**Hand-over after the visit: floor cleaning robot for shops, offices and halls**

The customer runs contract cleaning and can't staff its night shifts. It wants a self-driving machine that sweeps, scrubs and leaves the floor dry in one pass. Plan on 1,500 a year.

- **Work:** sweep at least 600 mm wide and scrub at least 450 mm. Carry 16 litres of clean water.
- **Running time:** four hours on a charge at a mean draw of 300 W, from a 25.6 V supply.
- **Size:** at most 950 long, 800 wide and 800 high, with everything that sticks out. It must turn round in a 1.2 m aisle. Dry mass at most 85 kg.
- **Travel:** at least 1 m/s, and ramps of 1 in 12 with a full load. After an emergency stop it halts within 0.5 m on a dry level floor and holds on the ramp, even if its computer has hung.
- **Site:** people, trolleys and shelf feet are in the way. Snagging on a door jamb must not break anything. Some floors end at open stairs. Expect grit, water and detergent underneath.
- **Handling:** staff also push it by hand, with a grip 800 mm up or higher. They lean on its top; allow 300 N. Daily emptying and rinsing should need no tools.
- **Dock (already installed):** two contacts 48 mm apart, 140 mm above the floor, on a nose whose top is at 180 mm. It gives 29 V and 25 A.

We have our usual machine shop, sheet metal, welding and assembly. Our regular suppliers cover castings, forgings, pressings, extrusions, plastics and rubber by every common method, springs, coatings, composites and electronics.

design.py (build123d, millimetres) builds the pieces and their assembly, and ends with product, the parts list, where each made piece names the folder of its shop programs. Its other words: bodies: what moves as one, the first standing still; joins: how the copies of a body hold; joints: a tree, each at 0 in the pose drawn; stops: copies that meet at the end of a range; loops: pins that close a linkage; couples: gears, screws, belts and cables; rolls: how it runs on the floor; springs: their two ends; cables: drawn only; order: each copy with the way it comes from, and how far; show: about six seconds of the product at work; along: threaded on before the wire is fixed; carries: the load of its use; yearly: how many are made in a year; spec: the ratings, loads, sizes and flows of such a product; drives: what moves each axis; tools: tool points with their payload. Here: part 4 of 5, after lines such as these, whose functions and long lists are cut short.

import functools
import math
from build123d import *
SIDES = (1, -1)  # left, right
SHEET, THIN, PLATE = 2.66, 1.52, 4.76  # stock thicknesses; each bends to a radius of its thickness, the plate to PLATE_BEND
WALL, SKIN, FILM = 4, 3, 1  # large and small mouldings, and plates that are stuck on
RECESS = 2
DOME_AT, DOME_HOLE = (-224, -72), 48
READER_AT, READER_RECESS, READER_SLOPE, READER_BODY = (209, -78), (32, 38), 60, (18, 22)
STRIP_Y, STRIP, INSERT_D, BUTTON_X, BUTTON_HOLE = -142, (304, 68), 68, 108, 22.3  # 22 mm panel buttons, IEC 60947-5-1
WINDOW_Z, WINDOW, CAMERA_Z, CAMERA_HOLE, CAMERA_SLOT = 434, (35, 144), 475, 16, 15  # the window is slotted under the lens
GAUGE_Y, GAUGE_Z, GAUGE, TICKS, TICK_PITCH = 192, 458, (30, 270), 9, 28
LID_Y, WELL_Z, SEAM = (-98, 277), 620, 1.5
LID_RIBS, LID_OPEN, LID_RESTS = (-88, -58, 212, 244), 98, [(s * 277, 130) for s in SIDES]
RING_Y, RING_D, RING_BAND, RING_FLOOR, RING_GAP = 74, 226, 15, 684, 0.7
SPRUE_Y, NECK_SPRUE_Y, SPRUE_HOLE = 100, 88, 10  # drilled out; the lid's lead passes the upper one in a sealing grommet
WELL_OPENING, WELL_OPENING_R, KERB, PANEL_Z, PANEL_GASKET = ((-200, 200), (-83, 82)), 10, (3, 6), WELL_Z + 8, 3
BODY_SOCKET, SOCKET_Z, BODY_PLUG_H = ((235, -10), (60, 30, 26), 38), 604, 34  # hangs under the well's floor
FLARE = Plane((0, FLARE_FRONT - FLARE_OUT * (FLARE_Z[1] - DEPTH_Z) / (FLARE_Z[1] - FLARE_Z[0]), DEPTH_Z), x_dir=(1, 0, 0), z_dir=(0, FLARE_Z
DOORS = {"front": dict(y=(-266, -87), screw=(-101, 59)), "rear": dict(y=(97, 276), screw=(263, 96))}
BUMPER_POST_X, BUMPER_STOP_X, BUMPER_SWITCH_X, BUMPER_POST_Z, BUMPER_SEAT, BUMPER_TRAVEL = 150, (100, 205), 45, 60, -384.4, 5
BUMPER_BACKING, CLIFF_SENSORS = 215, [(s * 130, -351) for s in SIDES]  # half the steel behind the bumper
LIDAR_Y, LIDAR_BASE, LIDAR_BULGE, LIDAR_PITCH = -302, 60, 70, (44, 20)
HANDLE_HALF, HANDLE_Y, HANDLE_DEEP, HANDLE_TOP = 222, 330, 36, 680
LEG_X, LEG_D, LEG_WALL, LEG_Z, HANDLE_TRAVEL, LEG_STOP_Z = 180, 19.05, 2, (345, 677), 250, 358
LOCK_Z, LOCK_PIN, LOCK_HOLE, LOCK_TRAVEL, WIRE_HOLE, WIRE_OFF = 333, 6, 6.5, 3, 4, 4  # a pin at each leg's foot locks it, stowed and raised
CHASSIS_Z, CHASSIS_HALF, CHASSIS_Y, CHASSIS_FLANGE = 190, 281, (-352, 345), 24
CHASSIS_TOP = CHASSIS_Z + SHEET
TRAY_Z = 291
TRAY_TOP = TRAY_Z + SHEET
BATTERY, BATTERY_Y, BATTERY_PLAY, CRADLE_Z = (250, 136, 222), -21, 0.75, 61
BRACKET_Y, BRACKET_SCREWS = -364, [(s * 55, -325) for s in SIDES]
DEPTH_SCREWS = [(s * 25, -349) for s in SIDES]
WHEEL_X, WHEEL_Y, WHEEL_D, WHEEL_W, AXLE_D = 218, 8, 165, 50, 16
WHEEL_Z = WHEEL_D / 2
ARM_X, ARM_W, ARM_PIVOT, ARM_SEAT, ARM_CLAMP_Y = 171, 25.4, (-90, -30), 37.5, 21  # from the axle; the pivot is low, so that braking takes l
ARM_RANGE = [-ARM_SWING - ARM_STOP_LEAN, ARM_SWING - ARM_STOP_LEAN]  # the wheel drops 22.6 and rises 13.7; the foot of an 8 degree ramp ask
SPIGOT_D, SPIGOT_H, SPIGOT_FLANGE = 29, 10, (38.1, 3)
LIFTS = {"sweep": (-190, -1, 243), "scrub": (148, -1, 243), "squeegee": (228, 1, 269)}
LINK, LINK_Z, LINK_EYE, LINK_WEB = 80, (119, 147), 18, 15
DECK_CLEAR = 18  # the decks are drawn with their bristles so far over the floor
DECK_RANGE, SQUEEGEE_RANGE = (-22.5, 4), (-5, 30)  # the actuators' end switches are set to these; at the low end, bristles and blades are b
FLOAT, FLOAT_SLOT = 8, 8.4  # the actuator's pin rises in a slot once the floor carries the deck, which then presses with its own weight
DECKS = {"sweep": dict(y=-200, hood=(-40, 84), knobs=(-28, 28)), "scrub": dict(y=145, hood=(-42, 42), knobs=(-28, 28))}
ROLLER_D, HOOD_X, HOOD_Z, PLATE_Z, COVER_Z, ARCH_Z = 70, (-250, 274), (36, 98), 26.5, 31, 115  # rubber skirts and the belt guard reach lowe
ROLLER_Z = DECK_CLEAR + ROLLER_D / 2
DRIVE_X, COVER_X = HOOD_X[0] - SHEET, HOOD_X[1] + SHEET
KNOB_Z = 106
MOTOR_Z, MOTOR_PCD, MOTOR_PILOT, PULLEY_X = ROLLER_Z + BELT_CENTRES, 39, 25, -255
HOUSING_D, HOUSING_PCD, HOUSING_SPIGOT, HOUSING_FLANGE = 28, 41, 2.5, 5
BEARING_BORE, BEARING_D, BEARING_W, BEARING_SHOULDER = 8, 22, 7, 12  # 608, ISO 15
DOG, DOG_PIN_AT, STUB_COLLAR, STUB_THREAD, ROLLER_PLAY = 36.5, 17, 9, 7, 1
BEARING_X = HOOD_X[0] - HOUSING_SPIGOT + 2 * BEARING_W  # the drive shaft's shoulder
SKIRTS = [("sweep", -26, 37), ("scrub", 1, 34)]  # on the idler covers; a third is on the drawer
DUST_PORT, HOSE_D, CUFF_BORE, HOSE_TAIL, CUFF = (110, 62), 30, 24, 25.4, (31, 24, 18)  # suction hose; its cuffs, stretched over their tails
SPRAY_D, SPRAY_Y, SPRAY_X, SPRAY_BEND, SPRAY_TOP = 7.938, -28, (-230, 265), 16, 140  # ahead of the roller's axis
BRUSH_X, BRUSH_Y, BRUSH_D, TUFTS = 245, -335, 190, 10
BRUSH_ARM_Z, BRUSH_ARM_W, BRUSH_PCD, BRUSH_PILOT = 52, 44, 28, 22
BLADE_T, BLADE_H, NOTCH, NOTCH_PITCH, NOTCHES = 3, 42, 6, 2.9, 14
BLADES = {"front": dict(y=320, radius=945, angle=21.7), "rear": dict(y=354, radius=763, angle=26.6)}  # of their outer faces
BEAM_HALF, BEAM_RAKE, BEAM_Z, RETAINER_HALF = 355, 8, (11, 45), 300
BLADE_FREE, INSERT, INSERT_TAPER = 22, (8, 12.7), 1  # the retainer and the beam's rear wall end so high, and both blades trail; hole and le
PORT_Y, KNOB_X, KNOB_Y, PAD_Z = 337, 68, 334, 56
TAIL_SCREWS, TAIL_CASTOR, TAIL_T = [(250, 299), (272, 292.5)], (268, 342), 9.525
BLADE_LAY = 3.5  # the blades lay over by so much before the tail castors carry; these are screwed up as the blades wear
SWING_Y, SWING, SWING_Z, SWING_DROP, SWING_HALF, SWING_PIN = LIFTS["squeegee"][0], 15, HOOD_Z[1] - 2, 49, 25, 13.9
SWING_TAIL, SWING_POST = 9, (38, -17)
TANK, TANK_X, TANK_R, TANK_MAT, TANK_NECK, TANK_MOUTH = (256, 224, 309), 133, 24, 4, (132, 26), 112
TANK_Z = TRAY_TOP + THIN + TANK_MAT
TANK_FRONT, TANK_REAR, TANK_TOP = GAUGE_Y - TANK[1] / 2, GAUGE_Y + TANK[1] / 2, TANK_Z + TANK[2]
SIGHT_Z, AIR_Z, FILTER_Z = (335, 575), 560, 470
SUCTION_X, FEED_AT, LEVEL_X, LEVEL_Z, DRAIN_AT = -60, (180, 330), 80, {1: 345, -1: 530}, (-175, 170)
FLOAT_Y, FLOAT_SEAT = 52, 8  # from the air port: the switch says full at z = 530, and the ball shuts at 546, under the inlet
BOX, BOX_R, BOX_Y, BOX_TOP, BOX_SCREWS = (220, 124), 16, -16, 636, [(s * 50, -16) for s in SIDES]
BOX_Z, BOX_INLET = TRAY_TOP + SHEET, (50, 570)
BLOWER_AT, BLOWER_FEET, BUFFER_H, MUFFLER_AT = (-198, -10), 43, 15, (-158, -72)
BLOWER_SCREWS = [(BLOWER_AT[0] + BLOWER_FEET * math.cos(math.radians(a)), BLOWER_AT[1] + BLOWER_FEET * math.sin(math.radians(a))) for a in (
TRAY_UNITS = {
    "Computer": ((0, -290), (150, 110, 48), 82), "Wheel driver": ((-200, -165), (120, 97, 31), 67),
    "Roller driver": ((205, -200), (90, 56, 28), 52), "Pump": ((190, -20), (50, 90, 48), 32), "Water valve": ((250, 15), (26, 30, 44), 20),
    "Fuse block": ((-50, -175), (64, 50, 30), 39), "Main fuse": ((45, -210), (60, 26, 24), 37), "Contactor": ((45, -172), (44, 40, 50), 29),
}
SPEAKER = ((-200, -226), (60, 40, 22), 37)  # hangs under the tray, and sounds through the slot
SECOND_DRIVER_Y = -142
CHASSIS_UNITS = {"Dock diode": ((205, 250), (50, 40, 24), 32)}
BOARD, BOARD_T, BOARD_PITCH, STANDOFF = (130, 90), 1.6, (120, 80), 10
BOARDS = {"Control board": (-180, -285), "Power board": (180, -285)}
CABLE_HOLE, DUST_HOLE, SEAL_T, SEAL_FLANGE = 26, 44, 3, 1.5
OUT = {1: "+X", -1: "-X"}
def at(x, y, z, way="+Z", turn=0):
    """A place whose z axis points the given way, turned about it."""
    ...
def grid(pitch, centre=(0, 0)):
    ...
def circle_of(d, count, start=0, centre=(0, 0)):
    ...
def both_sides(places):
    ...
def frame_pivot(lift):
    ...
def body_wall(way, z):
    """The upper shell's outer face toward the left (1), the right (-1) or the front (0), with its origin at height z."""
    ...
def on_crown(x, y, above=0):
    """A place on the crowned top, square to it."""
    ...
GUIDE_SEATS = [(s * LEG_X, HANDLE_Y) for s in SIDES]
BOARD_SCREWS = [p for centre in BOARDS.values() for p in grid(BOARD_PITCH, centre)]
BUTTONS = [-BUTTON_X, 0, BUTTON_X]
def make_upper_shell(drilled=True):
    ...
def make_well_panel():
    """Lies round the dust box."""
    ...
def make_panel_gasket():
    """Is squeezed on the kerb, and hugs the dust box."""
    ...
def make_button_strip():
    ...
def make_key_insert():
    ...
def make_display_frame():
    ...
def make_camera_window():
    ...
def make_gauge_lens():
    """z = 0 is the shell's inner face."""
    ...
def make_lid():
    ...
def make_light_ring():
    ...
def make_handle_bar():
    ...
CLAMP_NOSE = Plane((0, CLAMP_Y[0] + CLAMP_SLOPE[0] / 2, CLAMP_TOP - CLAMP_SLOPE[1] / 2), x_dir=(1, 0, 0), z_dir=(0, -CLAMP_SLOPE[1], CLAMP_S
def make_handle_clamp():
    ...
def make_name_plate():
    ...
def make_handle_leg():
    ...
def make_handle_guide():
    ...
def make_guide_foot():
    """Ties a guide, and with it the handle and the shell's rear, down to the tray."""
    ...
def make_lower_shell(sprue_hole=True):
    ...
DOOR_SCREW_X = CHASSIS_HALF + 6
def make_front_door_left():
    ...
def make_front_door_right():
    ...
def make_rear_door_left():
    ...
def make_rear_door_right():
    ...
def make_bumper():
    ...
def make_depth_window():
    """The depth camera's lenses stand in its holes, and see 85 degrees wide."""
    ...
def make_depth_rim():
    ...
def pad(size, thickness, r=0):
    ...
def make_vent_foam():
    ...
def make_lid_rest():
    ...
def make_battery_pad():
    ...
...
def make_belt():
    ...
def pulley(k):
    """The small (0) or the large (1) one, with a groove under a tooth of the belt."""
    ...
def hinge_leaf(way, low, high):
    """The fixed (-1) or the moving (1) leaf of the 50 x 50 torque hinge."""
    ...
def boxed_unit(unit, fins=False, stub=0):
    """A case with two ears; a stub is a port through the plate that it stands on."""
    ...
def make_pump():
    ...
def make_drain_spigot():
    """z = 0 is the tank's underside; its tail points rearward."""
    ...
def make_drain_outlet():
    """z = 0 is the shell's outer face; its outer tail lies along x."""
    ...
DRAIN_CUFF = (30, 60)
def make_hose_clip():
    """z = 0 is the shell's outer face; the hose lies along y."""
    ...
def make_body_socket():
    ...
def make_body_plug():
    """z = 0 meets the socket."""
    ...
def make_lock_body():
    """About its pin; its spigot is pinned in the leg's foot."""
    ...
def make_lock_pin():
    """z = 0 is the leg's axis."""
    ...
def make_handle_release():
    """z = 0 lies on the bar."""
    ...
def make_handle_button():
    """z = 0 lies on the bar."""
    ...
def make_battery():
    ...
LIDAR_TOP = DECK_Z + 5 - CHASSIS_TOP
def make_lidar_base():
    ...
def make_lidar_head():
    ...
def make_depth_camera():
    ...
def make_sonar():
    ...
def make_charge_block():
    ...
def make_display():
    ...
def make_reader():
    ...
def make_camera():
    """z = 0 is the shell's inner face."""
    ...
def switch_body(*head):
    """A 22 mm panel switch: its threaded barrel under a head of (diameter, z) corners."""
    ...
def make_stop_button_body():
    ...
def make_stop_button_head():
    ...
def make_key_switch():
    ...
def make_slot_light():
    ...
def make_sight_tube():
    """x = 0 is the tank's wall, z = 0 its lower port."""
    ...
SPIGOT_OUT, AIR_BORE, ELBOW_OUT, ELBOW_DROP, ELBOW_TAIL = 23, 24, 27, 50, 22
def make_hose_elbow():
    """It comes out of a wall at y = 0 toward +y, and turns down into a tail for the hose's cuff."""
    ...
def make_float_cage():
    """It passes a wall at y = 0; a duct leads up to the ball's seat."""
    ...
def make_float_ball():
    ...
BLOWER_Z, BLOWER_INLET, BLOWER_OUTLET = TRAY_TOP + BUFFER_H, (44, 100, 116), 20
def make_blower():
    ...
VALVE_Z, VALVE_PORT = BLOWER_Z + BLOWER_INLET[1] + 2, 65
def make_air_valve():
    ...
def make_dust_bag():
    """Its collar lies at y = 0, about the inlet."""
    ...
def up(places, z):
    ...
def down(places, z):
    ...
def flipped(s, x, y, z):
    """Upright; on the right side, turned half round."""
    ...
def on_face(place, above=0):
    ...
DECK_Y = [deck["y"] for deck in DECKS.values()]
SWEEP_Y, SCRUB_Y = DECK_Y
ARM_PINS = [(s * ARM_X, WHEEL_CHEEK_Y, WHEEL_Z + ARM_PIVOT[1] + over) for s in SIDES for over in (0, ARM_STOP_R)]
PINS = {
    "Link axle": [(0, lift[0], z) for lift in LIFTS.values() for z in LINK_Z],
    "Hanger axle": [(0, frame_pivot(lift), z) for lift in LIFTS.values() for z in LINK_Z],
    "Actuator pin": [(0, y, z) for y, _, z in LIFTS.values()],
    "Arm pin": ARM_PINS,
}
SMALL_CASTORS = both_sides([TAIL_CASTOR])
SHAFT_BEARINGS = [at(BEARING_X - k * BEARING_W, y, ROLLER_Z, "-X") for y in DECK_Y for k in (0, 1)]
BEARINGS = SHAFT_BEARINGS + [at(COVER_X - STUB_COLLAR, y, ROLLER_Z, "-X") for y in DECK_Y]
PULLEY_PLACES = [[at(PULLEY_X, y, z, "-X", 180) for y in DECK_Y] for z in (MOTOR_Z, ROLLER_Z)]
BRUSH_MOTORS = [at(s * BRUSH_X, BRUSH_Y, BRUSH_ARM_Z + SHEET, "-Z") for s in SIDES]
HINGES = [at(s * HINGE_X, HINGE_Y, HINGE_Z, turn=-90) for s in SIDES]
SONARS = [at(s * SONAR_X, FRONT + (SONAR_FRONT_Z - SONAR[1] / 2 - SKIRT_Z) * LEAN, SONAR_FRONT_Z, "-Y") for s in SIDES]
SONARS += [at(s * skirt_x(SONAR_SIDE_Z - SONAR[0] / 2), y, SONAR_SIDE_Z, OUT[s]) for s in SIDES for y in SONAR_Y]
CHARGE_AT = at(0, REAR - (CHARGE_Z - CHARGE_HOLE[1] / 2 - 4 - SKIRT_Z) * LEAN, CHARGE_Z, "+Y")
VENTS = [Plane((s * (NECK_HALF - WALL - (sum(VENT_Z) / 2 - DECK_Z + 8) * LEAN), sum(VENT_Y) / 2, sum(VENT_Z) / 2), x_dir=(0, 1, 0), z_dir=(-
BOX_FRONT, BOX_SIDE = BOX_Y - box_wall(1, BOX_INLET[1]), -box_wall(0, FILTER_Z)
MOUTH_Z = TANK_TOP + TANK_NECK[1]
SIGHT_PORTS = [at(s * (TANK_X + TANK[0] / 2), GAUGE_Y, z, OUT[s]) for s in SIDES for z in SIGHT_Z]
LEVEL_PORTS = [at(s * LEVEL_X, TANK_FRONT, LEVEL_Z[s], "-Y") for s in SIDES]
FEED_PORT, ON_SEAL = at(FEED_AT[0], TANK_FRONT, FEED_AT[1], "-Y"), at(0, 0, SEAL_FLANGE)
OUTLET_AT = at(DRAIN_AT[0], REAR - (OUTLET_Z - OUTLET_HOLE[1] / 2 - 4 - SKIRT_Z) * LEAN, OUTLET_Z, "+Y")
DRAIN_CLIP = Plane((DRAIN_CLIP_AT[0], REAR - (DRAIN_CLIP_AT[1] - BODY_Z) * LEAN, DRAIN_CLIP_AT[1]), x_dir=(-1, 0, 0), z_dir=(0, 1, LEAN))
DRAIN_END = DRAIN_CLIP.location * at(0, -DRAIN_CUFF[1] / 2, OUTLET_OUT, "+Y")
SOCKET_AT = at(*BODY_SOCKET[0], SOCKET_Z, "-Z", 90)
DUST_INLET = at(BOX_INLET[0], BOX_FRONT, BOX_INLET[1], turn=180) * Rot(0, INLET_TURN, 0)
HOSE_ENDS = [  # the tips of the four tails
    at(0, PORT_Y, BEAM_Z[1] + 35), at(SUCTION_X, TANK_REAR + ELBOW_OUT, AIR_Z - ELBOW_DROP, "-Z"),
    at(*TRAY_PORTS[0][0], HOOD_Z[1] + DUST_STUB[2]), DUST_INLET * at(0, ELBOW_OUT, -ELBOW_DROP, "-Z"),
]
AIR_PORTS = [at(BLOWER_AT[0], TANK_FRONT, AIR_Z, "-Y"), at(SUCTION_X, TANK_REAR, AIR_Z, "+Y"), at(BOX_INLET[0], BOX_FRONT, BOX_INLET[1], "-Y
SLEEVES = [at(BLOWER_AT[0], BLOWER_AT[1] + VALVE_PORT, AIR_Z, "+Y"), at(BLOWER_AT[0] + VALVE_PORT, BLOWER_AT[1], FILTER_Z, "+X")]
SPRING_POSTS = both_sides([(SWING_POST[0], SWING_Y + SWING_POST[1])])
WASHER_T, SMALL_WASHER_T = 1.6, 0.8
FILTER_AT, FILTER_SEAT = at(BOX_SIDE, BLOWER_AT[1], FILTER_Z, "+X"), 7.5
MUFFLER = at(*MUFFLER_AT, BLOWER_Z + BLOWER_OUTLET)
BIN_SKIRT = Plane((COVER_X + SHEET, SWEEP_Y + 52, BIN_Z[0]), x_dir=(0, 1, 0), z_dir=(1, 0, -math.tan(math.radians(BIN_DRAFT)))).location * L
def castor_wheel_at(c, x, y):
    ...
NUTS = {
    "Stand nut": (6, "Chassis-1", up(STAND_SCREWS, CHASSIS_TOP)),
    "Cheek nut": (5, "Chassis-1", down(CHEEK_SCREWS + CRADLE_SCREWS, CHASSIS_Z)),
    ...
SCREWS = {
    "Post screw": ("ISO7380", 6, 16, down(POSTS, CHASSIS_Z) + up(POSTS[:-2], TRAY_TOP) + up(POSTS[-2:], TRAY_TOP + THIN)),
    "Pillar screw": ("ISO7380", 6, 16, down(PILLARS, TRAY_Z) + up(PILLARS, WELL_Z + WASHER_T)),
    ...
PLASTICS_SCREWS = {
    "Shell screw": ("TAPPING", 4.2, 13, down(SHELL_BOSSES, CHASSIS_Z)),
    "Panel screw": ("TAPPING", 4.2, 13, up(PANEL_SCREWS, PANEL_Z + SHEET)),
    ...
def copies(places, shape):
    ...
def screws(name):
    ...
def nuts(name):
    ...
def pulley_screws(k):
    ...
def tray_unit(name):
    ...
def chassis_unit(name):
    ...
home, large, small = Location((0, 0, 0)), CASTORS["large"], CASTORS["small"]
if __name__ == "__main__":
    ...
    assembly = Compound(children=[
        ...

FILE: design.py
        # decks
        at(0, SWEEP_Y, 0) * make_sweep_hood(),  # Sweep hood-1
        at(0, SWEEP_Y, 0) * make_sweep_drive_plate(),  # Sweep drive plate-1
        at(0, SWEEP_Y, 0) * make_sweep_end_plate(),  # Sweep end plate-1
        at(0, SWEEP_Y, 0) * make_sweep_cover(),  # Sweep cover-1
        at(0, SWEEP_Y, 0) * make_debris_tray(),  # Debris tray-1
        at(0, SWEEP_Y, 0) * make_tray_lip(),  # Tray lip-1
        *copies([BIN_SKIRT] + [at(COVER_X + SHEET, DECKS[name]["y"] + y, z, "+X", 90) for name, y, z in SKIRTS], make_side_skirt()),  # Side skirt
        at(DUST_PORT[0], SWEEP_Y + DUST_PORT[1], HOOD_Z[1]) * make_dust_stub(),  # Dust stub-1
        at(0, SCRUB_Y, 0) * make_scrub_hood(),  # Scrub hood-1
        at(0, SCRUB_Y, 0) * make_scrub_drive_plate(),  # Scrub drive plate-1
        at(0, SCRUB_Y, 0) * make_scrub_end_plate(),  # Scrub end plate-1
        at(0, SCRUB_Y, 0) * make_scrub_cover(),  # Scrub cover-1
        at(sum(HOOD_X) / 2, SCRUB_Y + DECKS["scrub"]["hood"][1], DECK_CLEAR + 14, "+Y") * make_splash_flap(),  # Splash flap-1
        at(0, SCRUB_Y + SPRAY_Y, 0) * make_spray_bar(),  # Spray bar-1
        at(SPRAY_X[0], SCRUB_Y + SPRAY_Y, SPRAY_Z, "-X") * lathed((0, -8), (6.3, -8), (6.3, 0), (SPRAY_D, 0), (SPRAY_D, 2), (0, 2)),  # Spray plug-1
        *copies([at(0, LIFTS[name][0], 0) for name in DECKS], make_deck_bracket()),  # Deck bracket
        *copies([at(HOOD_X[0] - HOUSING_SPIGOT, y, ROLLER_Z, "+X", 180) for y in DECK_Y], make_bearing_housing()),  # Bearing housing
        *copies(BEARINGS, ring(BEARING_BORE, 12.5, BEARING_W)),  # Bearing inner ring
        *copies(BEARINGS, ring(12.6, BEARING_D, BEARING_W)),  # Bearing outer ring
        *copies(SHAFT_BEARINGS[::2], make_drive_shaft()),  # Drive shaft
        *copies([at(BEARING_X - SHAFT_GROOVE - 0.05, y, ROLLER_Z, "-X") for y in DECK_Y], make_e_clip()),  # Shaft clip
        *copies([at(BEARING_X + DOG - DOG_PIN_AT, y - 12, ROLLER_Z, "+Y") for y in DECK_Y], lathed((0, 0), (3.2, 0), (4, 0.4), (4, 23.6), (3.2, 24), (0, 24))),  # Dog pin
        *copies([at(ROLLER_X[0], y, ROLLER_Z, "+X") for y in DECK_Y], make_brush_roller()),  # Brush roller
        *copies([at(COVER_X, y, ROLLER_Z, "-X") for y in DECK_Y], make_idler_stub()),  # Idler stub
        *copies([at(COVER_X + SHEET, deck["y"] + y, KNOB_Z, "+X") for deck in DECKS.values() for y in deck["knobs"]], lathed((0, -8), (5, -8), (5, 0), (20, 0), (20, 4), (0, 4))),  # Thumb screw
        *copies([at(HOOD_X[0], y, MOTOR_Z, "-X") for y in DECK_Y], make_roller_motor()),  # Roller motor
        *copies([at(HOOD_X[0], y, MOTOR_Z, "-X") for y in DECK_Y], make_roller_motor_shaft()),  # Roller motor shaft
        *copies(PULLEY_PLACES[0], pulley(0)),  # Motor pulley
        *copies(PULLEY_PLACES[1], pulley(1)),  # Roller pulley
        *pulley_screws(0),  # Motor set screw
        *pulley_screws(1),  # Roller set screw
        *copies([place * at(0, 0, PULLEY_HUB + PULLEY_FLANGE + PULLEY_FACE / 2) for place in PULLEY_PLACES[0]], make_belt()),  # Belt
        *copies([at(DRIVE_X, y, 0, "-X", -90) for y in DECK_Y], make_belt_guard()),  # Belt guard
        *copies(up(both_sides([(BRUSH_X, BRUSH_Y)]), 0), make_brush_arm()),  # Brush arm
        *copies(BRUSH_MOTORS, make_brush_motor()),  # Brush motor
        *copies(BRUSH_MOTORS, make_brush_motor_shaft()),  # Brush motor shaft
        *copies(up(both_sides([(BRUSH_X, BRUSH_Y)]), 0), make_side_brush()),  # Side brush
        # squeegee
        at(0, SWING_Y, 0) * make_squeegee_carrier(),  # Squeegee carrier-1
        at(0, SWING_Y, HOOD_Z[1], "-Z") * make_swing_pivot(),  # Swing pivot-1
        at(0, SWING_Y, SWING_Z) * ring(SWING_PIN + 0.1, 28, HOOD_Z[1] - SWING_Z),  # Swing washer-1
        at(0, SWING_Y, 0) * make_squeegee_arm(),  # Squeegee arm-1
        *copies([at(s * SWING_TAIL, SWING_Y + SWING_POST[1], SWING_Z - PLATE / 2, OUT[s]) for s in SIDES], make_swing_spring()),  # Swing spring
        *copies(down(SPRING_POSTS, HOOD_Z[1] + SHEET), lathed((0, 0), (4, 0), (4, 15.5), (3.1, 16), (0, 16))),  # Spring stud
        *copies(down(SPRING_POSTS, SWING_Z - 6), make_lock_nut()),  # Spring nut
        home * make_squeegee_beam(),  # Squeegee beam-1
        home * make_blade_retainer(),  # Blade retainer-1
        at(0, BLADES["front"]["y"] - BLADES["front"]["radius"], 0) * make_front_blade(),  # Front blade-1
        at(0, BLADES["rear"]["y"] - BLADES["rear"]["radius"], 0) * make_rear_blade(),  # Rear blade-1
        *copies(up(KNOBS, BLADE_H) + up(GUIDE_SCREWS, BEAM_Z[1]), make_insert()),  # Insert
        *copies(up(KNOBS, PAD_Z + PLATE), make_star_knob()),  # Star knob
        *copies(up(GUIDE_SCREWS, BEAM_Z[1] + 0.2), make_guide_roller()),  # Guide roller
        *copies(up(GUIDE_SCREWS, BEAM_Z[1]), make_shoulder_screw()),  # Shoulder screw
        *copies([at(*SMALL_CASTORS[0], BEAM_Z[1]), Location((*SMALL_CASTORS[1], BEAM_Z[1] + TAIL_T), (0, 180, 0))], make_castor_arm()),  # Castor arm
        *copies([at(x, y, small["h"] + BLADE_LAY, turn=90) for x, y in SMALL_CASTORS], castor_head(small)),  # Tail castor head
        *copies([at(x, y, small["h"] + BLADE_LAY, turn=90) for x, y in SMALL_CASTORS], castor_fork(small)),  # Tail castor fork
        *copies([castor_wheel_at(small, *p) for p in SMALL_CASTORS], castor_wheel(small)),  # Tail castor wheel
        *copies(down(SMALL_CASTORS, BEAM_Z[1]), thin_nut(6, 10, 3.2)),  # Tail castor nut
        # lower body
        home * make_lower_shell(),  # Lower shell-1
        home * make_front_door_left(),  # Front door left-1
        home * make_front_door_right(),  # Front door right-1
        home * make_rear_door_left(),  # Rear door left-1
        home * make_rear_door_right(),  # Rear door right-1
        home * make_bumper(),  # Bumper-1
        *copies([at(s * BUMPER_POST_X, BUMPER_SEAT, BUMPER_POST_Z, "+Y") for s in SIDES], make_bumper_spring()),  # Bumper spring
        *copies([at(s * BUMPER_POST_X, BRACKET_Y + SHEET, BUMPER_POST_Z, "+Y") for s in SIDES], ring(4.3, 12, 1)),  # Bumper washer
        *copies([at(s * BUMPER_SWITCH_X, BRACKET_Y + SHEET, BUMPER_POST_Z, "+Y") for s in SIDES], make_bumper_switch()),  # Bumper switch
        *copies(up(CLIFF_SENSORS, BRACKET_Z), make_bumper_switch()),  # Cliff sensor
        *copies([at(s * BUMPER_SWITCH_X, BRACKET_Y, BUMPER_POST_Z, "-Y") for s in SIDES] + down(CLIFF_SENSORS, BRACKET_Z - SHEET), thin_nut(8, 13, 4)),  # Switch nut
        FLARE.location * make_depth_window(),  # Depth window-1
        FLARE.location * make_depth_rim(),  # Depth rim-1
        at(0, DEPTH_SCREWS[0][1], BRACKET_Z) * make_depth_camera(),  # Depth camera-1
        *copies(SONARS, make_sonar()),  # Sonar
        at(0, LIDAR_Y, CHASSIS_TOP) * make_lidar_base(),  # Lidar base-1
        at(0, LIDAR_Y, CHASSIS_TOP + LIDAR_TOP) * make_lidar_head(),  # Lidar head-1
        CHARGE_AT * make_charge_block(),  # Charge block-1
        *copies([CHARGE_AT * at(s * 24, 0, 3) for s in SIDES], pad((34, 22), 1.5, 3)),  # Charge plate
        *copies(VENTS, make_vent_foam()),  # Vent foam
        at(0, BATTERY_Y, CRADLE_Z + SHEET) * make_battery(),  # Battery-1
        *copies(down(both_sides([(90, BATTERY_Y)]), TRAY_TOP), make_battery_pad()),  # Battery pad
        chassis_unit("Dock diode") * boxed_unit(CHASSIS_UNITS["Dock diode"]),  # Dock diode-1
        OUTLET_AT * make_drain_outlet(),  # Drain outlet-1
        DRAIN_CLIP.location * make_hose_clip(),  # Hose clip-1
        DRAIN_END * lathed((19, 0), (DRAIN_CUFF[0], 0), (DRAIN_CUFF[0], DRAIN_CUFF[1]), (19, DRAIN_CUFF[1])),  # Drain cuff-1
        DRAIN_END * at(0, 0, DRAIN_CUFF[1]) * lathed((0, -16), (18, -16), (19.6, -13), (19.6, 0), (34, 0), (34, 12, 3), (0, 12)),  # Drain plug-1
        # on the tray
        at(0, 0, TRAY_Z) * make_slot_light(),  # Slot light-1
        *copies(up(BOARD_SCREWS, TRAY_Z), ring(3, 4.2, STANDOFF)),  # Standoff
        at(*BOARDS["Control board"], TRAY_Z + STANDOFF) * make_control_board(),  # Control board-1
        at(*BOARDS["Power board"], TRAY_Z + STANDOFF) * make_power_board(),  # Power board-1
        tray_unit("Computer") * boxed_unit(TRAY_UNITS["Computer"], fins=True),  # Computer-1
        tray_unit("Wheel driver") * boxed_unit(TRAY_UNITS["Wheel driver"], fins=True),  # Wheel driver-1
        *copies([tray_unit("Roller driver"), at(TRAY_UNITS["Roller driver"][0][0], SECOND_DRIVER_Y, TRAY_TOP)], boxed_unit(TRAY_UNITS["Roller driver"], fins=True)),  # Roller driver
        at(*SPEAKER[0], TRAY_Z, "-Z") * boxed_unit(SPEAKER),  # Speaker-1
        tray_unit("Fuse block") * boxed_unit(TRAY_UNITS["Fuse block"]),  # Fuse block-1
        tray_unit("Main fuse") * boxed_unit(TRAY_UNITS["Main fuse"]),  # Main fuse-1
        tray_unit("Contactor") * boxed_unit(TRAY_UNITS["Contactor"]),  # Contactor-1
        tray_unit("Pump") * make_pump(),  # Pump-1
        tray_unit("Water valve") * boxed_unit(TRAY_UNITS["Water valve"], stub=(8, 16)),  # Water valve-1
        *copies(up(BLOWER_SCREWS, TRAY_TOP), lathed((4, 0), (15, 0), (15, BUFFER_H), (4, BUFFER_H), (4, BUFFER_H + 10), (0, BUFFER_H + 10), (0, 5.5), (4, 5.5))),  # Rubber buffer
        *copies(down(BLOWER_SCREWS, TRAY_Z), ring(4.3, 9, SMALL_WASHER_T)),  # Buffer washer
        at(*BLOWER_AT, BLOWER_Z) * make_blower(),  # Blower-1
        MUFFLER * lathed((HOSE_D - 0.6, 14), (HOSE_D + 6, 14), (HOSE_D + 6, 0), (44, -4), (44, -85), (AIR_BORE, -85), (AIR_BORE, 0), (HOSE_D - 0.6, 0)),  # Muffler-1
        at(*BLOWER_AT, VALVE_Z) * make_air_valve(),  # Air valve-1
        *copies(SLEEVES, ring(HOSE_D - 0.6, HOSE_D + 6, 34, -16)),  # Air sleeve
        *copies([place * at(0, 0, z) for place in SLEEVES for z in (-13, 6)] + [MUFFLER * at(0, 0, 3)], ring(HOSE_D + 5.5, HOSE_D + 7.5, 9)),  # Hose clamp
        at(0, 0, TRAY_TOP) * make_splash_wall(),  # Splash wall-1
        at(0, 0, TRAY_TOP) * make_tank_pan(),  # Tank pan-1
        at(0, 0, TRAY_TOP + THIN) * make_tank_mat(),  # Tank mat-1
        at(TANK_X, GAUGE_Y, TANK_Z) * make_clean_tank(),  # Clean tank-1
        at(-TANK_X, GAUGE_Y, TANK_Z) * make_waste_tank(),  # Waste tank-1
        *copies(up(both_sides([(TANK_X, GAUGE_Y)]), TANK_TOP), make_neck_seal()),  # Neck seal
        *copies(up(both_sides([(TANK_X, GAUGE_Y)]), MOUTH_Z - CAP_GASKET), make_cap_gasket()),  # Cap gasket
        *copies(up(both_sides([(TANK_X, GAUGE_Y)]), MOUTH_Z), make_tank_cap()),  # Tank cap
        *copies(SIGHT_PORTS, seal(10)),  # Sight seal
        *copies(LEVEL_PORTS + [FEED_PORT], seal(16)),  # Port seal
        *copies(AIR_PORTS + [FILTER_AT * at(0, 0, FILTER_SEAT, "-Z")], seal(HOSE_D)),  # Air seal
        *copies([flipped(s, TANK_X + TANK[0] / 2, GAUGE_Y, SIGHT_Z[0]) for s in SIDES], make_sight_tube()),  # Sight tube
        *copies([port * ON_SEAL for port in LEVEL_PORTS], lathed((0, -60), (15, -60), (15, -12), (16, -12), (16, 0), (24, 0), (24, 4.5), (0, 4.5))),  # Level switch
        FEED_PORT * ON_SEAL * lathed((5, -45), (15, -45), (15, -12), (16, -12), (16, 0), (24, 0), (24, 2.5), (8, 2.5), (8, 10.5), (5, 10.5)),  # Strainer-1
        at(*DRAIN_AT, TANK_Z) * make_drain_spigot(),  # Drain spigot-1
        at(BLOWER_AT[0], TANK_FRONT, AIR_Z) * make_float_cage(),  # Float cage-1
        at(BLOWER_AT[0], TANK_FRONT + FLOAT_Y, AIR_Z + FLOAT_SEAT - 33) * make_float_ball(),  # Float ball-1
        *copies([at(SUCTION_X, TANK_REAR, AIR_Z), DUST_INLET], make_hose_elbow()),  # Hose elbow
        *copies(HOSE_ENDS, ring(CUFF_BORE, *CUFF[:2], -CUFF[2])),  # Hose cuff
        at(0, BOX_Y, BOX_Z) * make_dust_box(),  # Dust box-1
        *copies(up(BOX_SCREWS, BOX_Z + BOX_WALL), ring(4.3, 9, SMALL_WASHER_T)),  # Box washer
        at(0, BOX_Y, BOX_TOP - CAP_GASKET) * make_cover_gasket(),  # Cover gasket-1
        at(0, BOX_Y, BOX_TOP) * make_dust_cover(),  # Dust cover-1
        at(BOX_INLET[0], BOX_FRONT + 14, BOX_INLET[1]) * make_dust_bag(),  # Dust bag-1
        FILTER_AT * lathed((AIR_BORE, -SPIGOT_OUT), (HOSE_D, -SPIGOT_OUT), (HOSE_D, WALL), (40, WALL), (40, WALL + 2), (HOSE_D, WALL + 2), (HOSE_D, 18), (AIR_BORE, 18)),  # Filter stub-1
        FILTER_AT * at(0, 0, FILTER_SEAT) * lathed((HOSE_D + 2 * SEAL_T, 0), (84, 0), (84, 40), (0, 40), (0, 34), (HOSE_D + 2 * SEAL_T, 34)),  # Dust filter-1
        # upper body
        home * make_upper_shell(),  # Upper shell-1
        at(0, 0, PANEL_Z) * make_well_panel(),  # Well panel-1
        at(0, 0, PANEL_Z - PANEL_GASKET) * make_panel_gasket(),  # Panel gasket-1
        at(0, SPRUE_Y, WELL_Z) * grommet(SPRUE_HOLE, 3, WALL),  # Lead grommet-1
        SOCKET_AT * make_body_socket(),  # Body socket-1
        SOCKET_AT * at(0, 0, BODY_SOCKET[1][2]) * make_body_plug(),  # Body plug-1
        on_face((0, 0)) * make_display(),  # Display-1
        on_face((0, 0), -RECESS) * make_display_frame(),  # Display frame-1
        on_face(DOME_AT) * lathed((0, -34), (DOME_HOLE, -34), (DOME_HOLE, 0), (62, 0), (60, 4), (0, 4)),  # Dome lidar body-1
        on_face(DOME_AT, 4) * lathed((0, 0), (51, 0), (50, 26, 22), (0, 26)),  # Dome lidar dome-1
        on_face(READER_AT, -RECESS) * make_reader(),  # Card reader-1
        body_wall(0, WINDOW_Z).offset(-RECESS).location * make_camera_window(),  # Camera window-1
        body_wall(0, WINDOW_Z).location * at(0, CAMERA_Z - WINDOW_Z, -WALL) * make_camera(),  # Camera-1
        *copies([body_wall(s, GAUGE_Z).offset(-WALL).location for s in SIDES], make_gauge_lens()),  # Gauge lens
        home * make_button_strip(),  # Button strip-1
        on_crown(0, STRIP_Y) * make_key_insert(),  # Key insert-1
        on_crown(-BUTTON_X, STRIP_Y) * make_stop_button_body(),  # Stop button body-1
        on_crown(-BUTTON_X, STRIP_Y) * make_stop_button_head(),  # Stop button head-1
        on_crown(0, STRIP_Y, FILM) * make_key_switch(),  # Key switch-1
        on_crown(BUTTON_X, STRIP_Y) * switch_body((35, 0), (35, 4), (32, 4), (32, 7, 1.5), (0, 7)),  # Start button-1
        *copies([on_crown(x, STRIP_Y, -WALL - 0.03) for x in BUTTONS], make_panel_nut()),  # Panel nut
        *copies(up(GUIDE_SEATS, TRAY_TOP), make_guide_foot()),  # Guide foot
        *copies(up(GUIDE_SEATS, TRAY_TOP), make_handle_guide()),  # Handle guide

        *copies(up(GUIDE_SEATS, LEG_Z[0]), make_handle_leg()),  # Handle leg
        *copies([at(x, y + 8.9, LEG_STOP_Z, "-Y") for x, y in GUIDE_SEATS], make_spring_pin()),  # Handle stop
        *copies(up(GUIDE_SEATS, LOCK_Z), make_lock_body()),  # Lock body
        *copies([at(x, y, LOCK_Z, "+Y") for x, y in GUIDE_SEATS], make_lock_pin()),  # Lock pin
        at(0, HANDLE_Y, HANDLE_TOP) * make_handle_release(),  # Handle release-1
        at(0, HANDLE_Y, HANDLE_TOP) * make_handle_button(),  # Handle button-1
        home * make_handle_bar(),  # Handle bar-1
        home * make_handle_clamp(),  # Handle clamp-1
        CLAMP_NOSE.location * make_name_plate(),  # Name plate-1
        home * make_lid(),  # Lid-1
        home * make_light_ring(),  # Light ring-1
        at(0, RING_Y, RING_FLOOR) * ring(RING_D - 2 * RING_BAND + 1, RING_D - 1, 2),  # Ring lamp-1
        *copies(HINGES, hinge_leaf(-1, -25, 6)),  # Hinge fixed leaf
        *copies(HINGES, hinge_leaf(1, 6.2, 25)),  # Hinge moving leaf
        *copies(up(LID_RESTS, WELL_Z), make_lid_rest()),  # Lid rest
        # clinch nuts
        *nuts("Stand nut"),  # Stand nut
        *nuts("Cheek nut"),  # Cheek nut
        *nuts("Hanger nut"),  # Hanger nut
        *nuts("Chassis nut"),  # Chassis nut
        *nuts("Door nut"),  # Door nut
        *nuts("Tray nut"),  # Tray nut
        *nuts("Speaker nut"),  # Speaker nut
        *nuts("Box nut"),  # Box nut
        *nuts("Housing nut"),  # Housing nut
        *nuts("Guard nut"),  # Guard nut
        *nuts("Cover nut"),  # Cover nut
        # screws
        *screws("Post screw"),  # Post screw
        *screws("Pillar screw"),  # Pillar screw
        *screws("Stand screw"),  # Stand screw
        *screws("Cheek screw"),  # Cheek screw
        *screws("Wheel cheek screw"),  # Wheel cheek screw
        *screws("Hanger screw"),  # Hanger screw
        *screws("Cradle screw"),  # Cradle screw
        *screws("Bracket screw"),  # Bracket screw
        *screws("Spigot screw"),  # Spigot screw
        *screws("Foot screw"),  # Foot screw
        *screws("Guide screw"),  # Guide screw
        *screws("Wall screw"),  # Wall screw
        *screws("Seat screw"),  # Seat screw
        *screws("Clamp screw"),  # Clamp screw
        *screws("Unit screw"),  # Unit screw
        *screws("Sensor screw"),  # Sensor screw
        *screws("Board screw"),  # Board screw
        *screws("Buffer screw"),  # Buffer screw
        *screws("Hatch screw"),  # Hatch screw
        *screws("Box screw"),  # Box screw
        *copies([at(s * DOOR_SCREW_X, *d["screw"], OUT[s]) for d in DOORS.values() for s in SIDES], lathed((0, -12), (5, -12), (5, 0), (15, 0), (15, 4), (10, 4), (10, 2), (0, 2))),  # Door screw
        *screws("Housing screw"),  # Housing screw
        *screws("Motor screw"),  # Motor screw
        *screws("Guard screw"),  # Guard screw
        *screws("Stub screw"),  # Stub screw
        *screws("Gearbox screw"),  # Gearbox screw
        *screws("Brush screw"),  # Brush screw
        *screws("Pivot screw"),  # Pivot screw
        *screws("Shell screw"),  # Shell screw
        *screws("Panel screw"),  # Panel screw
        *screws("Socket screw"),  # Socket screw
        *screws("Bumper screw"),  # Bumper screw
        *screws("Beam screw"),  # Beam screw
        *screws("Lid screw"),  # Lid screw
        *screws("Hinge screw"),  # Hinge screw
    ])


# ---------------------------------------------------------------- product
def n(name, *numbers):
    return [f"{name}-{k}" for k in numbers]


def run(name, first, last):
    return n(name, *range(first, last + 1))


def nth(name, k, each):
    """The k-th lot, from 0, of so many copies."""
    return run(name, k * each + 1, (k + 1) * each)


def ones(*names):
    return [f"{name}-1" for name in names]


def all_nuts(*names):
    return [copy for name in names for copy in run(name, 1, len(NUTS[name][2]))]


def clips(name, k):
    """The two clips of a pin, counted from 1."""
    before = sum(len(PINS[other]) for other in list(PINS)[: list(PINS).index(name)])
    return nth("Pin clip", before + k - 1, 2)


def made(material, finish, *names, **more):
    return {name: {"folder": name.lower().replace(" ", "_"), "material": material, "finish": finish, **more} for name in names}


def bought(name, material, finish, grams, **more):
    return {"bought": name, "material": material, "finish": finish, "grams": grams, **more}


PITCHES = {3: 0.5, 4: 0.7, 5: 0.8, 6: 1, 8: 1, 10: 1.5, 22: 1.5}


def thread(male, d, z0, z1, places=((0, 0),)):
    return [{"male": male, "d": d, "pitch": PITCHES[d], "from": [x, y, z0], "to": [x, y, z1]} for x, y in places]


def pulley_thread(k):
    (bore, hub), d = PULLEYS[k], SET_SCREWS[k][0]
    return [{"male": False, "d": d, "pitch": PITCHES[d], "from": [0, -hub / 2, PULLEY_HUB / 2], "to": [0, -bore / 2, PULLEY_HUB / 2]}]


DARK, LIGHT, PALE, BLACK = "#7b7b7b plastic", "#8f9396 plastic", "#b4b4b4 plastic", "black plastic"
HUB_MOTOR = "hub servo motor 6.5 inch, 24 V, 150 W, 6.5 N m, with Hall sensors, 1024 count encoder and spring-applied brake 8 N m, 24 V 8 W, with hand release, all IP65"
ACTUATOR = "electric linear actuator 24 V, 250 N, 15 mm/s, stroke 35, self-locking, with adjustable end switches and 5 V Hall feedback, IP65"
ROLLER_MOTOR = "brushless DC motor 57 mm, 24 V, 125 W, 3000 rpm, 0.4 N m, with Hall sensors, IP65"
BRUSH_MOTOR = "planetary gear motor 36 mm, 24 V, 200 rpm, 0.9 N m, shaft tapped M4, IP65"
CASTOR, TAIL_WHEEL = "stem castor with a 50 mm grey tyre, M10, 40 kg", "swivel castor 25 x 13, M6 x 16, 15 kg"
LIDAR, DOME_LIDAR, STOP_BUTTON = "2D lidar 12 V 3 W, 25 m, Ethernet", "3D dome lidar 12 V 6 W, Ethernet", "low-profile emergency stop switch 22 mm, twist release, 2 NC"
HINGE, CHARGER, BALL_FLOAT = "torque hinge 50 x 50, left, 2.5 N m, for M5", "dock charging contacts, snap-in, 2 poles, 30 A", "ball float shut-off with 30 mm spigot"
LEG_LOCK, HANDLE_RELEASE = "sprung lock pin 6 mm for 19 mm telescopic tube, cable released", "sprung push-button release for two cables"
GROMMETS = [
    ("Cable grommet", "26 x 22", 1.2), ("Hose grommet", "36 x 32", 1.7), ("Dust grommet", "44 x 40", 2), ("Sight seal", "16 x 10", 1.2),
    ("Port seal", "22 x 16", 1.7), ("Lead grommet", "10 x 3", 0.6), ("Air seal", "36 x 30", 3),
]

pieces = {
    **made("ABS", DARK, "Upper shell", "Lid", "Button strip"),
    **made("ABS", LIGHT, "Lower shell", "Front door left", "Front door right", "Rear door left", "Rear door right"),
    **made("ABS", PALE, "Bumper", "Handle bar"),
    **made("ABS", "#555555 plastic", "Handle clamp", "Key insert"),
    **made("ABS", BLACK, "Name plate", "Belt guard", "Debris tray", "Tank cap", "Dust cover"),
    **made("PP-GF30", "#4a4d50 plastic", "Dust box"),
    **made("acrylic", "#9fe0ff plastic", "Light ring"),
    **made("acrylic", "#6fa8ff plastic", "Gauge lens", "Display frame"),
    **made("acrylic", "#222222 plastic", "Camera window", "Depth window"),
    **made("HDPE", "#e6e8e6 plastic", "Clean tank"),
    **made("HDPE", "#70757a plastic", "Waste tank"),
    **made("PA6-GF30", BLACK, "Squeegee beam", "Blade retainer"),
    **made("acetal (POM)", "white plastic", "Guide roller", "Spigot"),
    **made("structural steel S355", "black paint", "Chassis", "Front stand", "Rear stand", "Squeegee arm"),
    **made("structural steel S355", "zinc steel", "Wheel cheek", "Squeegee carrier"),
    **made("mild steel S235", "black paint", "Battery cradle", "Bumper bracket"),
    **made("mild steel S235", "zinc steel", "Deck cheek", "Squeegee cheek", "Link hanger", "Lift link"),
    **made("stainless steel 304", "black paint", "Sweep hood", "Scrub hood", "Sweep drive plate", "Scrub drive plate", "Sweep end plate", "Scrub end plate", "Sweep cover", "Scrub cover", "Deck bracket", "Brush arm", "Dust stub", "Spray bar"),
    **made("stainless steel 304", "stainless steel", "Depth rim"),
    **made("stainless steel 303", "stainless steel", "Link axle", "Hanger axle", "Actuator pin", "Arm pin", "Drive shaft", "Idler stub", "Swing pivot"),
    **made("aluminium 5052-H32", "aluminium", "Tray", "Battery hatch", "Well panel", "Splash wall", "Tank pan"),
    **made("aluminium 6061-T6", "aluminium", "Post", "Pillar", "Wheel arm", "Bearing housing", "Handle leg", "Handle guide", "Guide foot"),
    **made("aluminium 6061-T6", "black paint", "Castor arm"),
    **made("rubber NR", "#a8484c rubber", "Front blade", "Rear blade"),
    **made("rubber EPDM", "black rubber", "Tray lip", "Side skirt", "Splash flap", "Tank mat", "Lid rest"),
    **made("foam", "#25262e foam", "Vent foam", "Battery pad", "Cap gasket", "Cover gasket", "Panel gasket", "Neck seal"),  # open cells in the vents, closed EPDM cells in the others
    **made("spring steel", "steel", "Wheel spring"),
    **made("stainless steel 304", "stainless steel", "Bumper spring", "Swing spring"),
    **made("FR4", "green", "Control board", "Power board"),
    **{name: {"bought": f"{standard} M{d}x{length}", "finish": "stainless steel"} for name, (standard, d, length, _) in SCREWS.items()},
    **{name: {"bought": f"{standard} {d}x{length}", "finish": "stainless steel"} for name, (standard, d, length, _) in PLASTICS_SCREWS.items()},
    "Pin clip": {"bought": "DIN6799 6"}, "Shaft clip": {"bought": "DIN6799 6"}, "Dog pin": {"bought": "ISO2338 4x24"},
    **{f"{name} set screw": {"bought": f"ISO4026 M{d}x{length}"} for name, (d, length) in zip(("Motor", "Roller", "Axle"), SET_SCREWS)},
    **{name: {"bought": f"CLINCH M{d}"} for name, (d, _, _) in NUTS.items()},
    "Bearing inner ring": {"bought": "BEARING 608"}, "Bearing outer ring": {"bought": "BEARING 608"},
    "Insert": bought("tapered knurled heat-set threaded bush M6, 12.7 long, for an 8.0 hole", "brass", "brass", 2.8, threads=thread(False, 6, 0, -INSERT[1])),
    "Standoff": {"bought": "STANDOFF M3x10"},
    "Spring stud": {"bought": "STUD M4x16"}, "Spring nut": {"bought": "ISO10511 M4", "finish": "stainless steel"}, "Castor nut": {"bought": "ISO4035 M10"}, "Tail castor nut": {"bought": "ISO4035 M6", "finish": "stainless steel"}, "Switch nut": {"bought": "ISO4035 M8x1"},
    "Buffer washer": {"bought": "ISO7089 M4"}, "Box washer": {"bought": "NYLON M4"},
    "Lock body": bought(LEG_LOCK, "acetal", BLACK, 12), "Lock pin": bought(LEG_LOCK, "stainless steel", "stainless steel", 3),
    "Handle release": bought(HANDLE_RELEASE, "ABS", BLACK, 8), "Handle button": bought(HANDLE_RELEASE, "ABS", "#555555 plastic", 6),
    "Body socket": bought("mixed-contact connector, 48 poles, 5 A, flanged half", "pa6", BLACK, 45), "Body plug": bought("mixed-contact connector, 48 poles, 5 A, keyed cable half", "pa6", "grey plastic", 55),
    "Handle stop": bought("slotted spring pin ISO 8752 6 x 22", "stainless spring steel 301", "stainless steel", 3),
    "Pillar sleeve": bought("spacer 6.4 x 9 x 4", "aluminium", "aluminium", 0.4),
    **{name: bought(f"top-hat grommet {size}", "rubber EPDM", "black rubber", grams) for name, size, grams in GROMMETS},
    "Edge trim": bought("edge trim for 3 mm sheet, 335 long", "rubber EPDM", "black rubber", 4),
    "Pillar washer": bought("large washer ISO 7093 M6", "stainless steel", "stainless steel", 2.8),
    "Arm bush": bought("polymer flange bush 8 x 10 x 11", "pa6", "dark grey plastic", 0.6),
    "Link bush": bought("polymer flange bush 8 x 10 x 3.6", "pa6", "dark grey plastic", 0.3),
    "Stop sleeve": bought("rubber buffer sleeve 8 x 14", "rubber", "black rubber", 3.5),
    "Swing washer": bought("PTFE thrust washer 14 x 28 x 2", "PTFE", "white plastic", 2),
    "Bumper washer": bought("large washer ISO 7093 M4", "stainless steel", "stainless steel", 0.8),
    "Spray plug": bought("rubber tube plug 6", "rubber EPDM", "black rubber", 0.4),
    "Thumb screw": bought("flat knurled thumb screw DIN 653 M5 x 8", "stainless steel", "stainless steel", 11, threads=thread(True, 5, 0, -8)),
    "Door screw": bought("finger screw M5 x 12 with folding ring, head 15", "stainless steel", "stainless steel", 6, threads=thread(True, 5, 0, -12)),
    "Star knob": bought("star knob 32, M6x30 stud, DIN 6336", "pa6", BLACK, 17, threads=thread(True, 6, 0, -30)),
    "Shoulder screw": bought("stainless shoulder screw ISO 7379, M6, shoulder 8 x 8", "stainless steel", "stainless steel", 11, threads=thread(True, 6, 0, -11)),
    "Panel nut": bought("panel nut M22 x 1.5", "brass", "nickel", 6, threads=thread(False, 22, 0, -4)),
    "Rubber buffer": bought("anti-vibration mount 15 x 15, M4 male and female", "rubber", "black rubber", 7, threads=thread(True, 4, BUFFER_H, BUFFER_H + 10) + thread(False, 4, 0, 5)),
    "Castor head": bought(CASTOR, "zinc steel", "zinc steel", 37, threads=thread(True, 10, 0, 15)),
    "Castor fork": bought(CASTOR, "zinc steel", "zinc steel", 57), "Castor wheel": bought(CASTOR, "rubber", "grey rubber", 32),
    "Tail castor head": bought(TAIL_WHEEL, "zinc steel", "zinc steel", 14, threads=thread(True, 6, 0, 16)),
    "Tail castor fork": bought(TAIL_WHEEL, "zinc steel", "zinc steel", 17), "Tail castor wheel": bought(TAIL_WHEEL, "pa6", "white plastic", 6),
    "Hub motor stator": bought(HUB_MOTOR, "steel", "steel", 1400), "Hub motor rotor": bought(HUB_MOTOR, "aluminium", "aluminium", 1100),
    "Hub motor tyre": bought(HUB_MOTOR, "polyurethane rubber", "#2c2c2c rubber", 480), "Hub brake": bought(HUB_MOTOR, "steel", "black paint", 260),
    "Actuator case": bought(ACTUATOR, "aluminium", "aluminium", 290), "Actuator rod": bought(ACTUATOR, "aluminium", "aluminium", 40),
    "Roller motor": bought(ROLLER_MOTOR, "steel", "black paint", 850, threads=thread(False, 4, 0, -8, circle_of(MOTOR_PCD, 4, 45))),
    "Roller motor shaft": bought(ROLLER_MOTOR, "steel", "steel", 10),
    "Brush motor": bought(BRUSH_MOTOR, "steel", "steel", 367, threads=thread(False, 3, 0, -7, circle_of(BRUSH_PCD, 4, 45))),
    "Brush motor shaft": bought(BRUSH_MOTOR, "steel", "steel", 11, threads=thread(False, 4, BRUSH_SHAFT, BRUSH_SHAFT - 10)),
    "Motor pulley": bought("timing pulley HTD 3M, 16 teeth, 9 mm belt, bore 6", "aluminium", "aluminium", 6, threads=pulley_thread(0)),
    "Roller pulley": bought("timing pulley HTD 3M, 48 teeth, 9 mm belt, bore 8", "aluminium", "aluminium", 58, threads=pulley_thread(1)),
    "Belt": bought("timing belt round-tooth 3 mm, 9 wide, endless, 252 long, 84 teeth", "rubber", "black rubber", 5, flexible=True),
    "Brush roller": bought("cylindrical floor brush 70 x 503, nylon on a PP core", "PP", BLACK, 480),
    "Side brush": bought("sweeper side brush 190, ten nylon tufts", "PP", BLACK, 75),
    "Hinge fixed leaf": bought(HINGE, "zinc die-cast", "grey paint", 71), "Hinge moving leaf": bought(HINGE, "zinc die-cast", "grey paint", 49),
    "Battery": bought("LiFePO4 battery pack 25.6 V 50 Ah with protection board, thermistor, charge gauge on RS485, fused 10 A socket and lifting strap, IP65", "ABS", "#23324a plastic", 11500),
    "Contactor": bought("DC contactor 60 A, 24 V coil", "pa6", BLACK, 180), "Main fuse": bought("MIDI fuse 60 A in holder", "pa6", "red plastic", 50),
    "Dock diode": bought("ideal diode module 40 V with 30 A cut-out", "aluminium", "aluminium", 70),
    "Charge block": bought(CHARGER, "pa6", BLACK, 60), "Charge plate": bought(CHARGER, "copper", "nickel", 10),
    "Computer": bought("fanless navigation computer 12 V 25 W with Wi-Fi and inertial sensor", "aluminium", "black paint", 850),
    "Wheel driver": bought("dual hub motor servo driver 24 V, 2 x 15 A, 30 A peak, two brake outputs, CAN", "aluminium", "aluminium", 380),
    "Roller driver": bought("brushless motor driver 24 V 10 A, CAN", "aluminium", "aluminium", 150),
    "Fuse block": bought("blade fuse block, 5 ways with negative bar, 100 A", "pa6", BLACK, 140),
    "Speaker": bought("boxed loudspeaker 4 ohm 5 W", "ABS", BLACK, 60),
    "Lidar base": bought(LIDAR, "aluminium", "#22242e paint", 90, threads=thread(False, 4, 0, 8, grid(LIDAR_PITCH))), "Lidar head": bought(LIDAR, "PC", "#39466e plastic", 90),
    "Dome lidar body": bought(DOME_LIDAR, "aluminium", "aluminium", 170), "Dome lidar dome": bought(DOME_LIDAR, "glass", "#3d6650 plastic", 60),
    "Depth camera": bought("stereo depth camera 5 V 2 W, USB", "aluminium", "black paint", 90, threads=thread(False, 4, 0, 8, [(x, 0) for x, _ in DEPTH_SCREWS])),
    "Camera": bought("camera module 5 V 1 W, USB", "ABS", BLACK, 20), "Card reader": bought("card and code reader 5 V 0.5 W, USB", "ABS", "white plastic", 10),
    "Sonar": bought("ultrasonic range sensor 5 V 0.1 W, snap-in, IP67", "ABS", "#333333 plastic", 10),
    "Bumper switch": bought("photoelectric proximity switch M8 x 1, 24 V", "stainless steel", "stainless steel", 10, threads=thread(True, 8, 0, -14)),
    "Cliff sensor": bought("photoelectric floor sensor M8 x 1, 24 V, range 100", "stainless steel", "stainless steel", 10, threads=thread(True, 8, 0, -14)),
    "Display": bought("touch display 13.3 inch with cover glass, 12 V 8 W", "glass", "#0c0c0c plastic", 750),
    "Stop button body": bought(STOP_BUTTON, "pa6", "chrome", 35, threads=thread(True, 22, 0, -16)), "Stop button head": bought(STOP_BUTTON, "pa6", "#b3262a plastic", 9),
    "Key switch": bought("key switch 22 mm, low profile, 1 NO", "zinc", "black paint", 45, threads=thread(True, 22, 0, -16)),
    "Start button": bought("push button 22 mm, raised 35 mm head, momentary, 5 A", "stainless steel", "#e4e4e4 paint", 45, threads=thread(True, 22, 0, -16)),
    "Slot light": bought("sealed LED strip 24 V 12 W, blue, 4 x 8", "silicone", "#3f7bff plastic", 95), "Ring lamp": bought("LED ring 225, 24 V 3 W, blue", "FR4", "white plastic", 30),
    "Blower": bought("brushless bypass blower 24 V 300 W, 20 kPa, with driver", "pa6", "#3a3a3a plastic", 1050, threads=thread(False, 4, 0, 11, [(x - BLOWER_AT[0], y - BLOWER_AT[1]) for x, y in BLOWER_SCREWS])),
    "Muffler": bought("foam-lined rubber silencer for a 30 mm outlet", "rubber EPDM", "black rubber", 70), "Air valve": bought("motorised three-way air flap valve 24 V 2 W, spring return, 30 mm ports, 44 mm socket with O-ring", "PP", "grey plastic", 240),
    "Air sleeve": bought("EPDM hose 29 x 3.5, 34 long", "rubber EPDM", "black rubber", 13), "Hose elbow": bought("push-in elbow 30 mm with a tail for 25 mm hose", "PP", "grey plastic", 20),
    "Hose cuff": bought("push-on cuff of a 25 mm suction hose", "rubber EPDM", "black rubber", 8),
    "Hose clamp": bought("spring band hose clamp 36 x 9", "spring steel", "zinc steel", 8),
    "Pump": bought("diaphragm pump 24 V 10 W, 300 mL/min", "pa6", BLACK, 290), "Water valve": bought("solenoid water valve 24 V 4 W, closed at rest", "pa6", "white plastic", 90),
    "Drain spigot": bought("spin-weld tank elbow for 19 mm hose", "HDPE", "white plastic", 14), "Drain outlet": bought("snap-in panel elbow for 19 mm hose", "PP", BLACK, 30),
    "Drain cuff": bought("end cuff of a 19 mm drain hose", "rubber EPDM", "black rubber", 28), "Drain plug": bought("expanding plug for 19 mm drain hose", "rubber EPDM", "yellow rubber", 18),
    "Hose clip": bought("self-adhesive spring clip for 30 mm hose", "pa6", BLACK, 6),
    "Strainer": bought("tank outlet with strainer, 8 mm barb", "PP", "white plastic", 10), "Level switch": bought("side-mounted float switch 24 V", "PP", BLACK, 15),
    "Sight tube": bought("sight tube 240 between ports", "copolyester", "clear", 26),
    "Float cage": bought(BALL_FLOAT, "PP", "white plastic", 60), "Float ball": bought(BALL_FLOAT, "PP", "orange plastic", 5),
    "Dust bag": bought("fleece dust bag with collar", "fabric", "white", 35), "Dust filter": bought("fine filter cartridge H13, 84 x 40, bore 36", "PP", "white plastic", 55),
    "Filter stub": bought("hose connector 30 mm with collar", "PP", "grey plastic", 10),
}

bodies, joints, stops, loops, couples, drives, springs, joins = {"frame": ["Chassis-1"]}, [], [], [], [], [], [], []
X, Y, Z = [1, 0, 0], [0, 1, 0], [0, 0, 1]
NAMES = {1: "left", -1: "right"}


def joint(name, kind, on, copies_, where, axis, **more):
    """A body, and the joint of the same name that it moves on."""
    bodies[name] = copies_
    joints.append({"name": name, "type": kind, "on": on, "moves": name, "at": list(where), "axis": axis, **more})


def join(kind, some, other):
    joins.extend([one, other, kind] for one in some)


def put(names, way=(0, 0, 1), travel=150, **more):
    return {"put": names, "from": list(way), "travel": travel, **more}


def along(names, *moves):
    return {"put": names, "path": [list(move) for move in moves]}


def group(name, *steps):
    return {"group": name, "steps": list(steps)}


def first(*names):
    return {"put": list(names)}


UP, DOWN, LEFT, RIGHT, FORE, AFT = (0, 0, 1), (0, 0, -1), (1, 0, 0), (-1, 0, 0), (0, -1, 0), (0, 1, 0)

# Drive wheels on their sprung arms
for k, s in enumerate(SIDES):
    arm, wheel, own = f"{NAMES[s]} arm", f"{NAMES[s]} wheel", lambda *names: [f"{name}-{k + 1}" for name in names]
    joint(arm, "hinge", "frame", own("Wheel arm", "Hub motor stator", "Hub brake", "Spigot", "Seat screw", "Clamp screw", "Axle set screw") + nth("Arm bush", k, 2), ARM_PINS[2 * k], X, range=ARM_RANGE)
    joint(wheel, "hinge", arm, own("Hub motor rotor", "Hub motor tyre"), (s * WHEEL_X, WHEEL_Y, WHEEL_Z), X)
    stops += [{"joint": arm, "at": end, "between": own("Wheel arm", "Stop sleeve")} for end in ARM_RANGE]
    springs.append({"copy": own("Wheel spring")[0], "from": [arm, [s * ARM_X, WHEEL_Y, WHEEL_Z + ARM_SEAT + SPIGOT_FLANGE[1]]], "to": ["frame", [s * ARM_X, WHEEL_Y, CHASSIS_Z - SPIGOT_FLANGE[1]]]})
    drives.append({"joint": wheel, "by": own("Hub motor stator", "Hub motor rotor"), "rated": 6.5, "peak": 15, "speed": 835, "brake": True})
    join("press", nth("Arm bush", k, 2), own("Wheel arm")[0])
    join("clamp", own("Hub motor stator"), own("Wheel arm")[0])

# Lifts: two parallel links carry each deck, and the actuator closes a second loop
CARRIED = {
    "sweep": ones("Sweep hood", "Sweep drive plate", "Sweep end plate", "Sweep cover", "Debris tray", "Tray lip", "Dust stub") + n("Hose cuff", 3) + run("Side skirt", 1, 2) + run("Brush arm", 1, 2) + run("Brush motor", 1, 2) + run("Gearbox screw", 1, 8),
    "scrub": ones("Scrub hood", "Scrub drive plate", "Scrub end plate", "Scrub cover", "Splash flap", "Spray bar", "Spray plug") + n("Side skirt", 3),
    "squeegee": ones("Squeegee carrier", "Swing pivot", "Swing washer", "Pivot screw") + run("Spring stud", 1, 2) + run("Spring nut", 1, 2),
}
for k, name in enumerate(DECKS):
    CARRIED[name] += [f"{piece}-{k + 1}" for piece in ("Deck bracket", "Bearing housing", "Idler stub", "Stub screw", "Roller motor", "Belt", "Belt guard")] + [f"Bearing inner ring-{k + 5}"]
    CARRIED[name] += nth("Bearing outer ring", k, 2) + nth("Thumb screw", k, 2) + nth("Housing screw", k, 3) + nth("Motor screw", k, 4) + nth("Guard screw", k, 2)
    CARRIED[name] += nth("Housing nut", k, 3) + nth("Guard nut", k, 2) + nth("Cover nut", k, 2)
for k, (name, lift) in enumerate(LIFTS.items()):
    (y, _, pin_z), deck = lift, f"{name} deck"
    links = [f"{name} lower link", f"{name} upper link"]
    for j, link in enumerate(links):
        joint(link, "hinge", "frame", n("Lift link", 2 * k + j + 1) + nth("Link bush", 2 * k + j, 4), (0, frame_pivot(lift), LINK_Z[j]), X)
        join("press", nth("Link bush", 2 * k + j, 4), f"Lift link-{2 * k + j + 1}")
    joint(deck, "hinge", links[0], CARRIED[name] + nth("Link axle", k, 2) + clips("Link axle", 2 * k + 1) + clips("Link axle", 2 * k + 2), (0, y, LINK_Z[0]), X)
    on_floor, cheek_ = ({"after": {f"{name} lift": -DECK_CLEAR}}, f"Deck cheek-{2 * k + 1}") if name in DECKS else ({}, "Squeegee cheek-1")
    floating = n("Actuator case", k + 1) + n("Actuator pin", k + 1) + clips("Actuator pin", k + 1)
    joint(f"{name} actuator", "turn-slide", "frame", floating, (0, y, pin_z), Z, about=X, range=[0, FLOAT], holds_by="load", **on_floor)  # the floor lifts it, and it falls back
    stops += [{"joint": f"{name} actuator.slide", "at": end, "between": [f"Actuator pin-{k + 1}", cheek_]} for end in (0, FLOAT)]
    joint(f"{name} lift", "slide", f"{name} actuator", n("Actuator rod", k + 1), (0, y, LINK_Z[1]), Z, range=list(DECK_RANGE if name in DECKS else SQUEEGEE_RANGE), after={f"{name} actuator.slide": 0})
    loops += [{"between": [other, deck], "at": [0, y, LINK_Z[1]], "axis": X} for other in (links[1], f"{name} lift")]
    drives.append({"joint": f"{name} lift", "by": n("Actuator case", k + 1) + n("Actuator rod", k + 1), "rated": 250, "peak": 400, "speed": 15})

# Rollers, through their belts
for k, (name, deck) in enumerate(DECKS.items()):
    roller, rotor, own = f"{name} roller", f"{name} motor", lambda *names: [f"{piece}-{k + 1}" for piece in names]
    turning = own("Brush roller", "Drive shaft", "Dog pin", "Shaft clip", "Roller pulley", "Roller set screw") + nth("Bearing inner ring", k, 2) + n("Bearing outer ring", k + 5)
    joint(roller, "hinge", f"{name} deck", turning, (0, deck["y"], ROLLER_Z), X)
    joint(rotor, "hinge", f"{name} deck", own("Roller motor shaft", "Motor pulley", "Motor set screw"), (HOOD_X[0], deck["y"], MOTOR_Z), X)
    couples.append({"follows": rotor, "drive": roller, "between": own("Motor pulley", "Roller pulley"), "belt": own("Belt")[0]})
    drives.append({"joint": roller, "by": own("Roller motor", "Roller motor shaft"), "rated": 1.1, "peak": 2.2, "speed": 6000})
    join("press", nth("Bearing outer ring", k, 2), own("Bearing housing")[0])
    join("press", nth("Bearing inner ring", k, 2) + own("Dog pin"), own("Drive shaft")[0])
    join("press", n("Bearing inner ring", k + 5), own("Idler stub")[0])
    title = name.title()
    join("press", nth("Housing nut", k, 3) + nth("Guard nut", k, 2), f"{title} drive plate-1")
    join("press", nth("Cover nut", k, 2), f"{title} end plate-1")
    join("weld", ones(f"{title} drive plate", f"{title} end plate") + own("Deck bracket"), f"{title} hood-1")  # TIG stitches
join("weld", run("Brush arm", 1, 2) + ones("Dust stub"), "Sweep hood-1")
join("weld", ones("Spray bar"), "Scrub hood-1")
for k, s in enumerate(SIDES):
    own = lambda *names: [f"{piece}-{k + 1}" for piece in names]
    joint(f"{NAMES[s]} side brush", "hinge", "sweep deck", own("Brush motor shaft", "Side brush", "Brush screw"), (s * BRUSH_X, BRUSH_Y, BRUSH_ARM_Z), [0, 0, -s])  # the shaft's flat drives the hub; the screw only keeps it on
    drives.append({"joint": f"{NAMES[s]} side brush", "by": own("Brush motor", "Brush motor shaft"), "rated": 0.9, "peak": 1.8, "speed": 1200})

trailing = ones("Squeegee arm", "Squeegee beam", "Blade retainer", "Front blade", "Rear blade", "Hose cuff") + run("Insert", 1, 4) + run("Beam screw", 1, 4)
trailing += [copy for name in ("Star knob", "Shoulder screw", "Castor arm", "Tail castor head", "Tail castor nut") for copy in run(name, 1, 2)]
joint("squeegee swing", "hinge", "squeegee deck", trailing, (0, SWING_Y, SWING_Z), Z, range=[-SWING, SWING])
stops += [{"joint": "squeegee swing", "at": s * SWING, "between": ones("Squeegee arm", "Squeegee carrier")} for s in SIDES]
for k, s in enumerate(SIDES):
    y, z = SWING_Y + SWING_POST[1], SWING_Z - PLATE / 2
    springs.append({"copy": f"Swing spring-{k + 1}", "from": ["squeegee swing", [s * SWING_TAIL, y, z]], "to": ["squeegee deck", [s * (SWING_POST[0] - 2), y, z]]})
    joint(f"{NAMES[s]} guide roller", "hinge", "squeegee swing", n("Guide roller", k + 1), (*GUIDE_SCREWS[k], BEAM_Z[1]), Z)
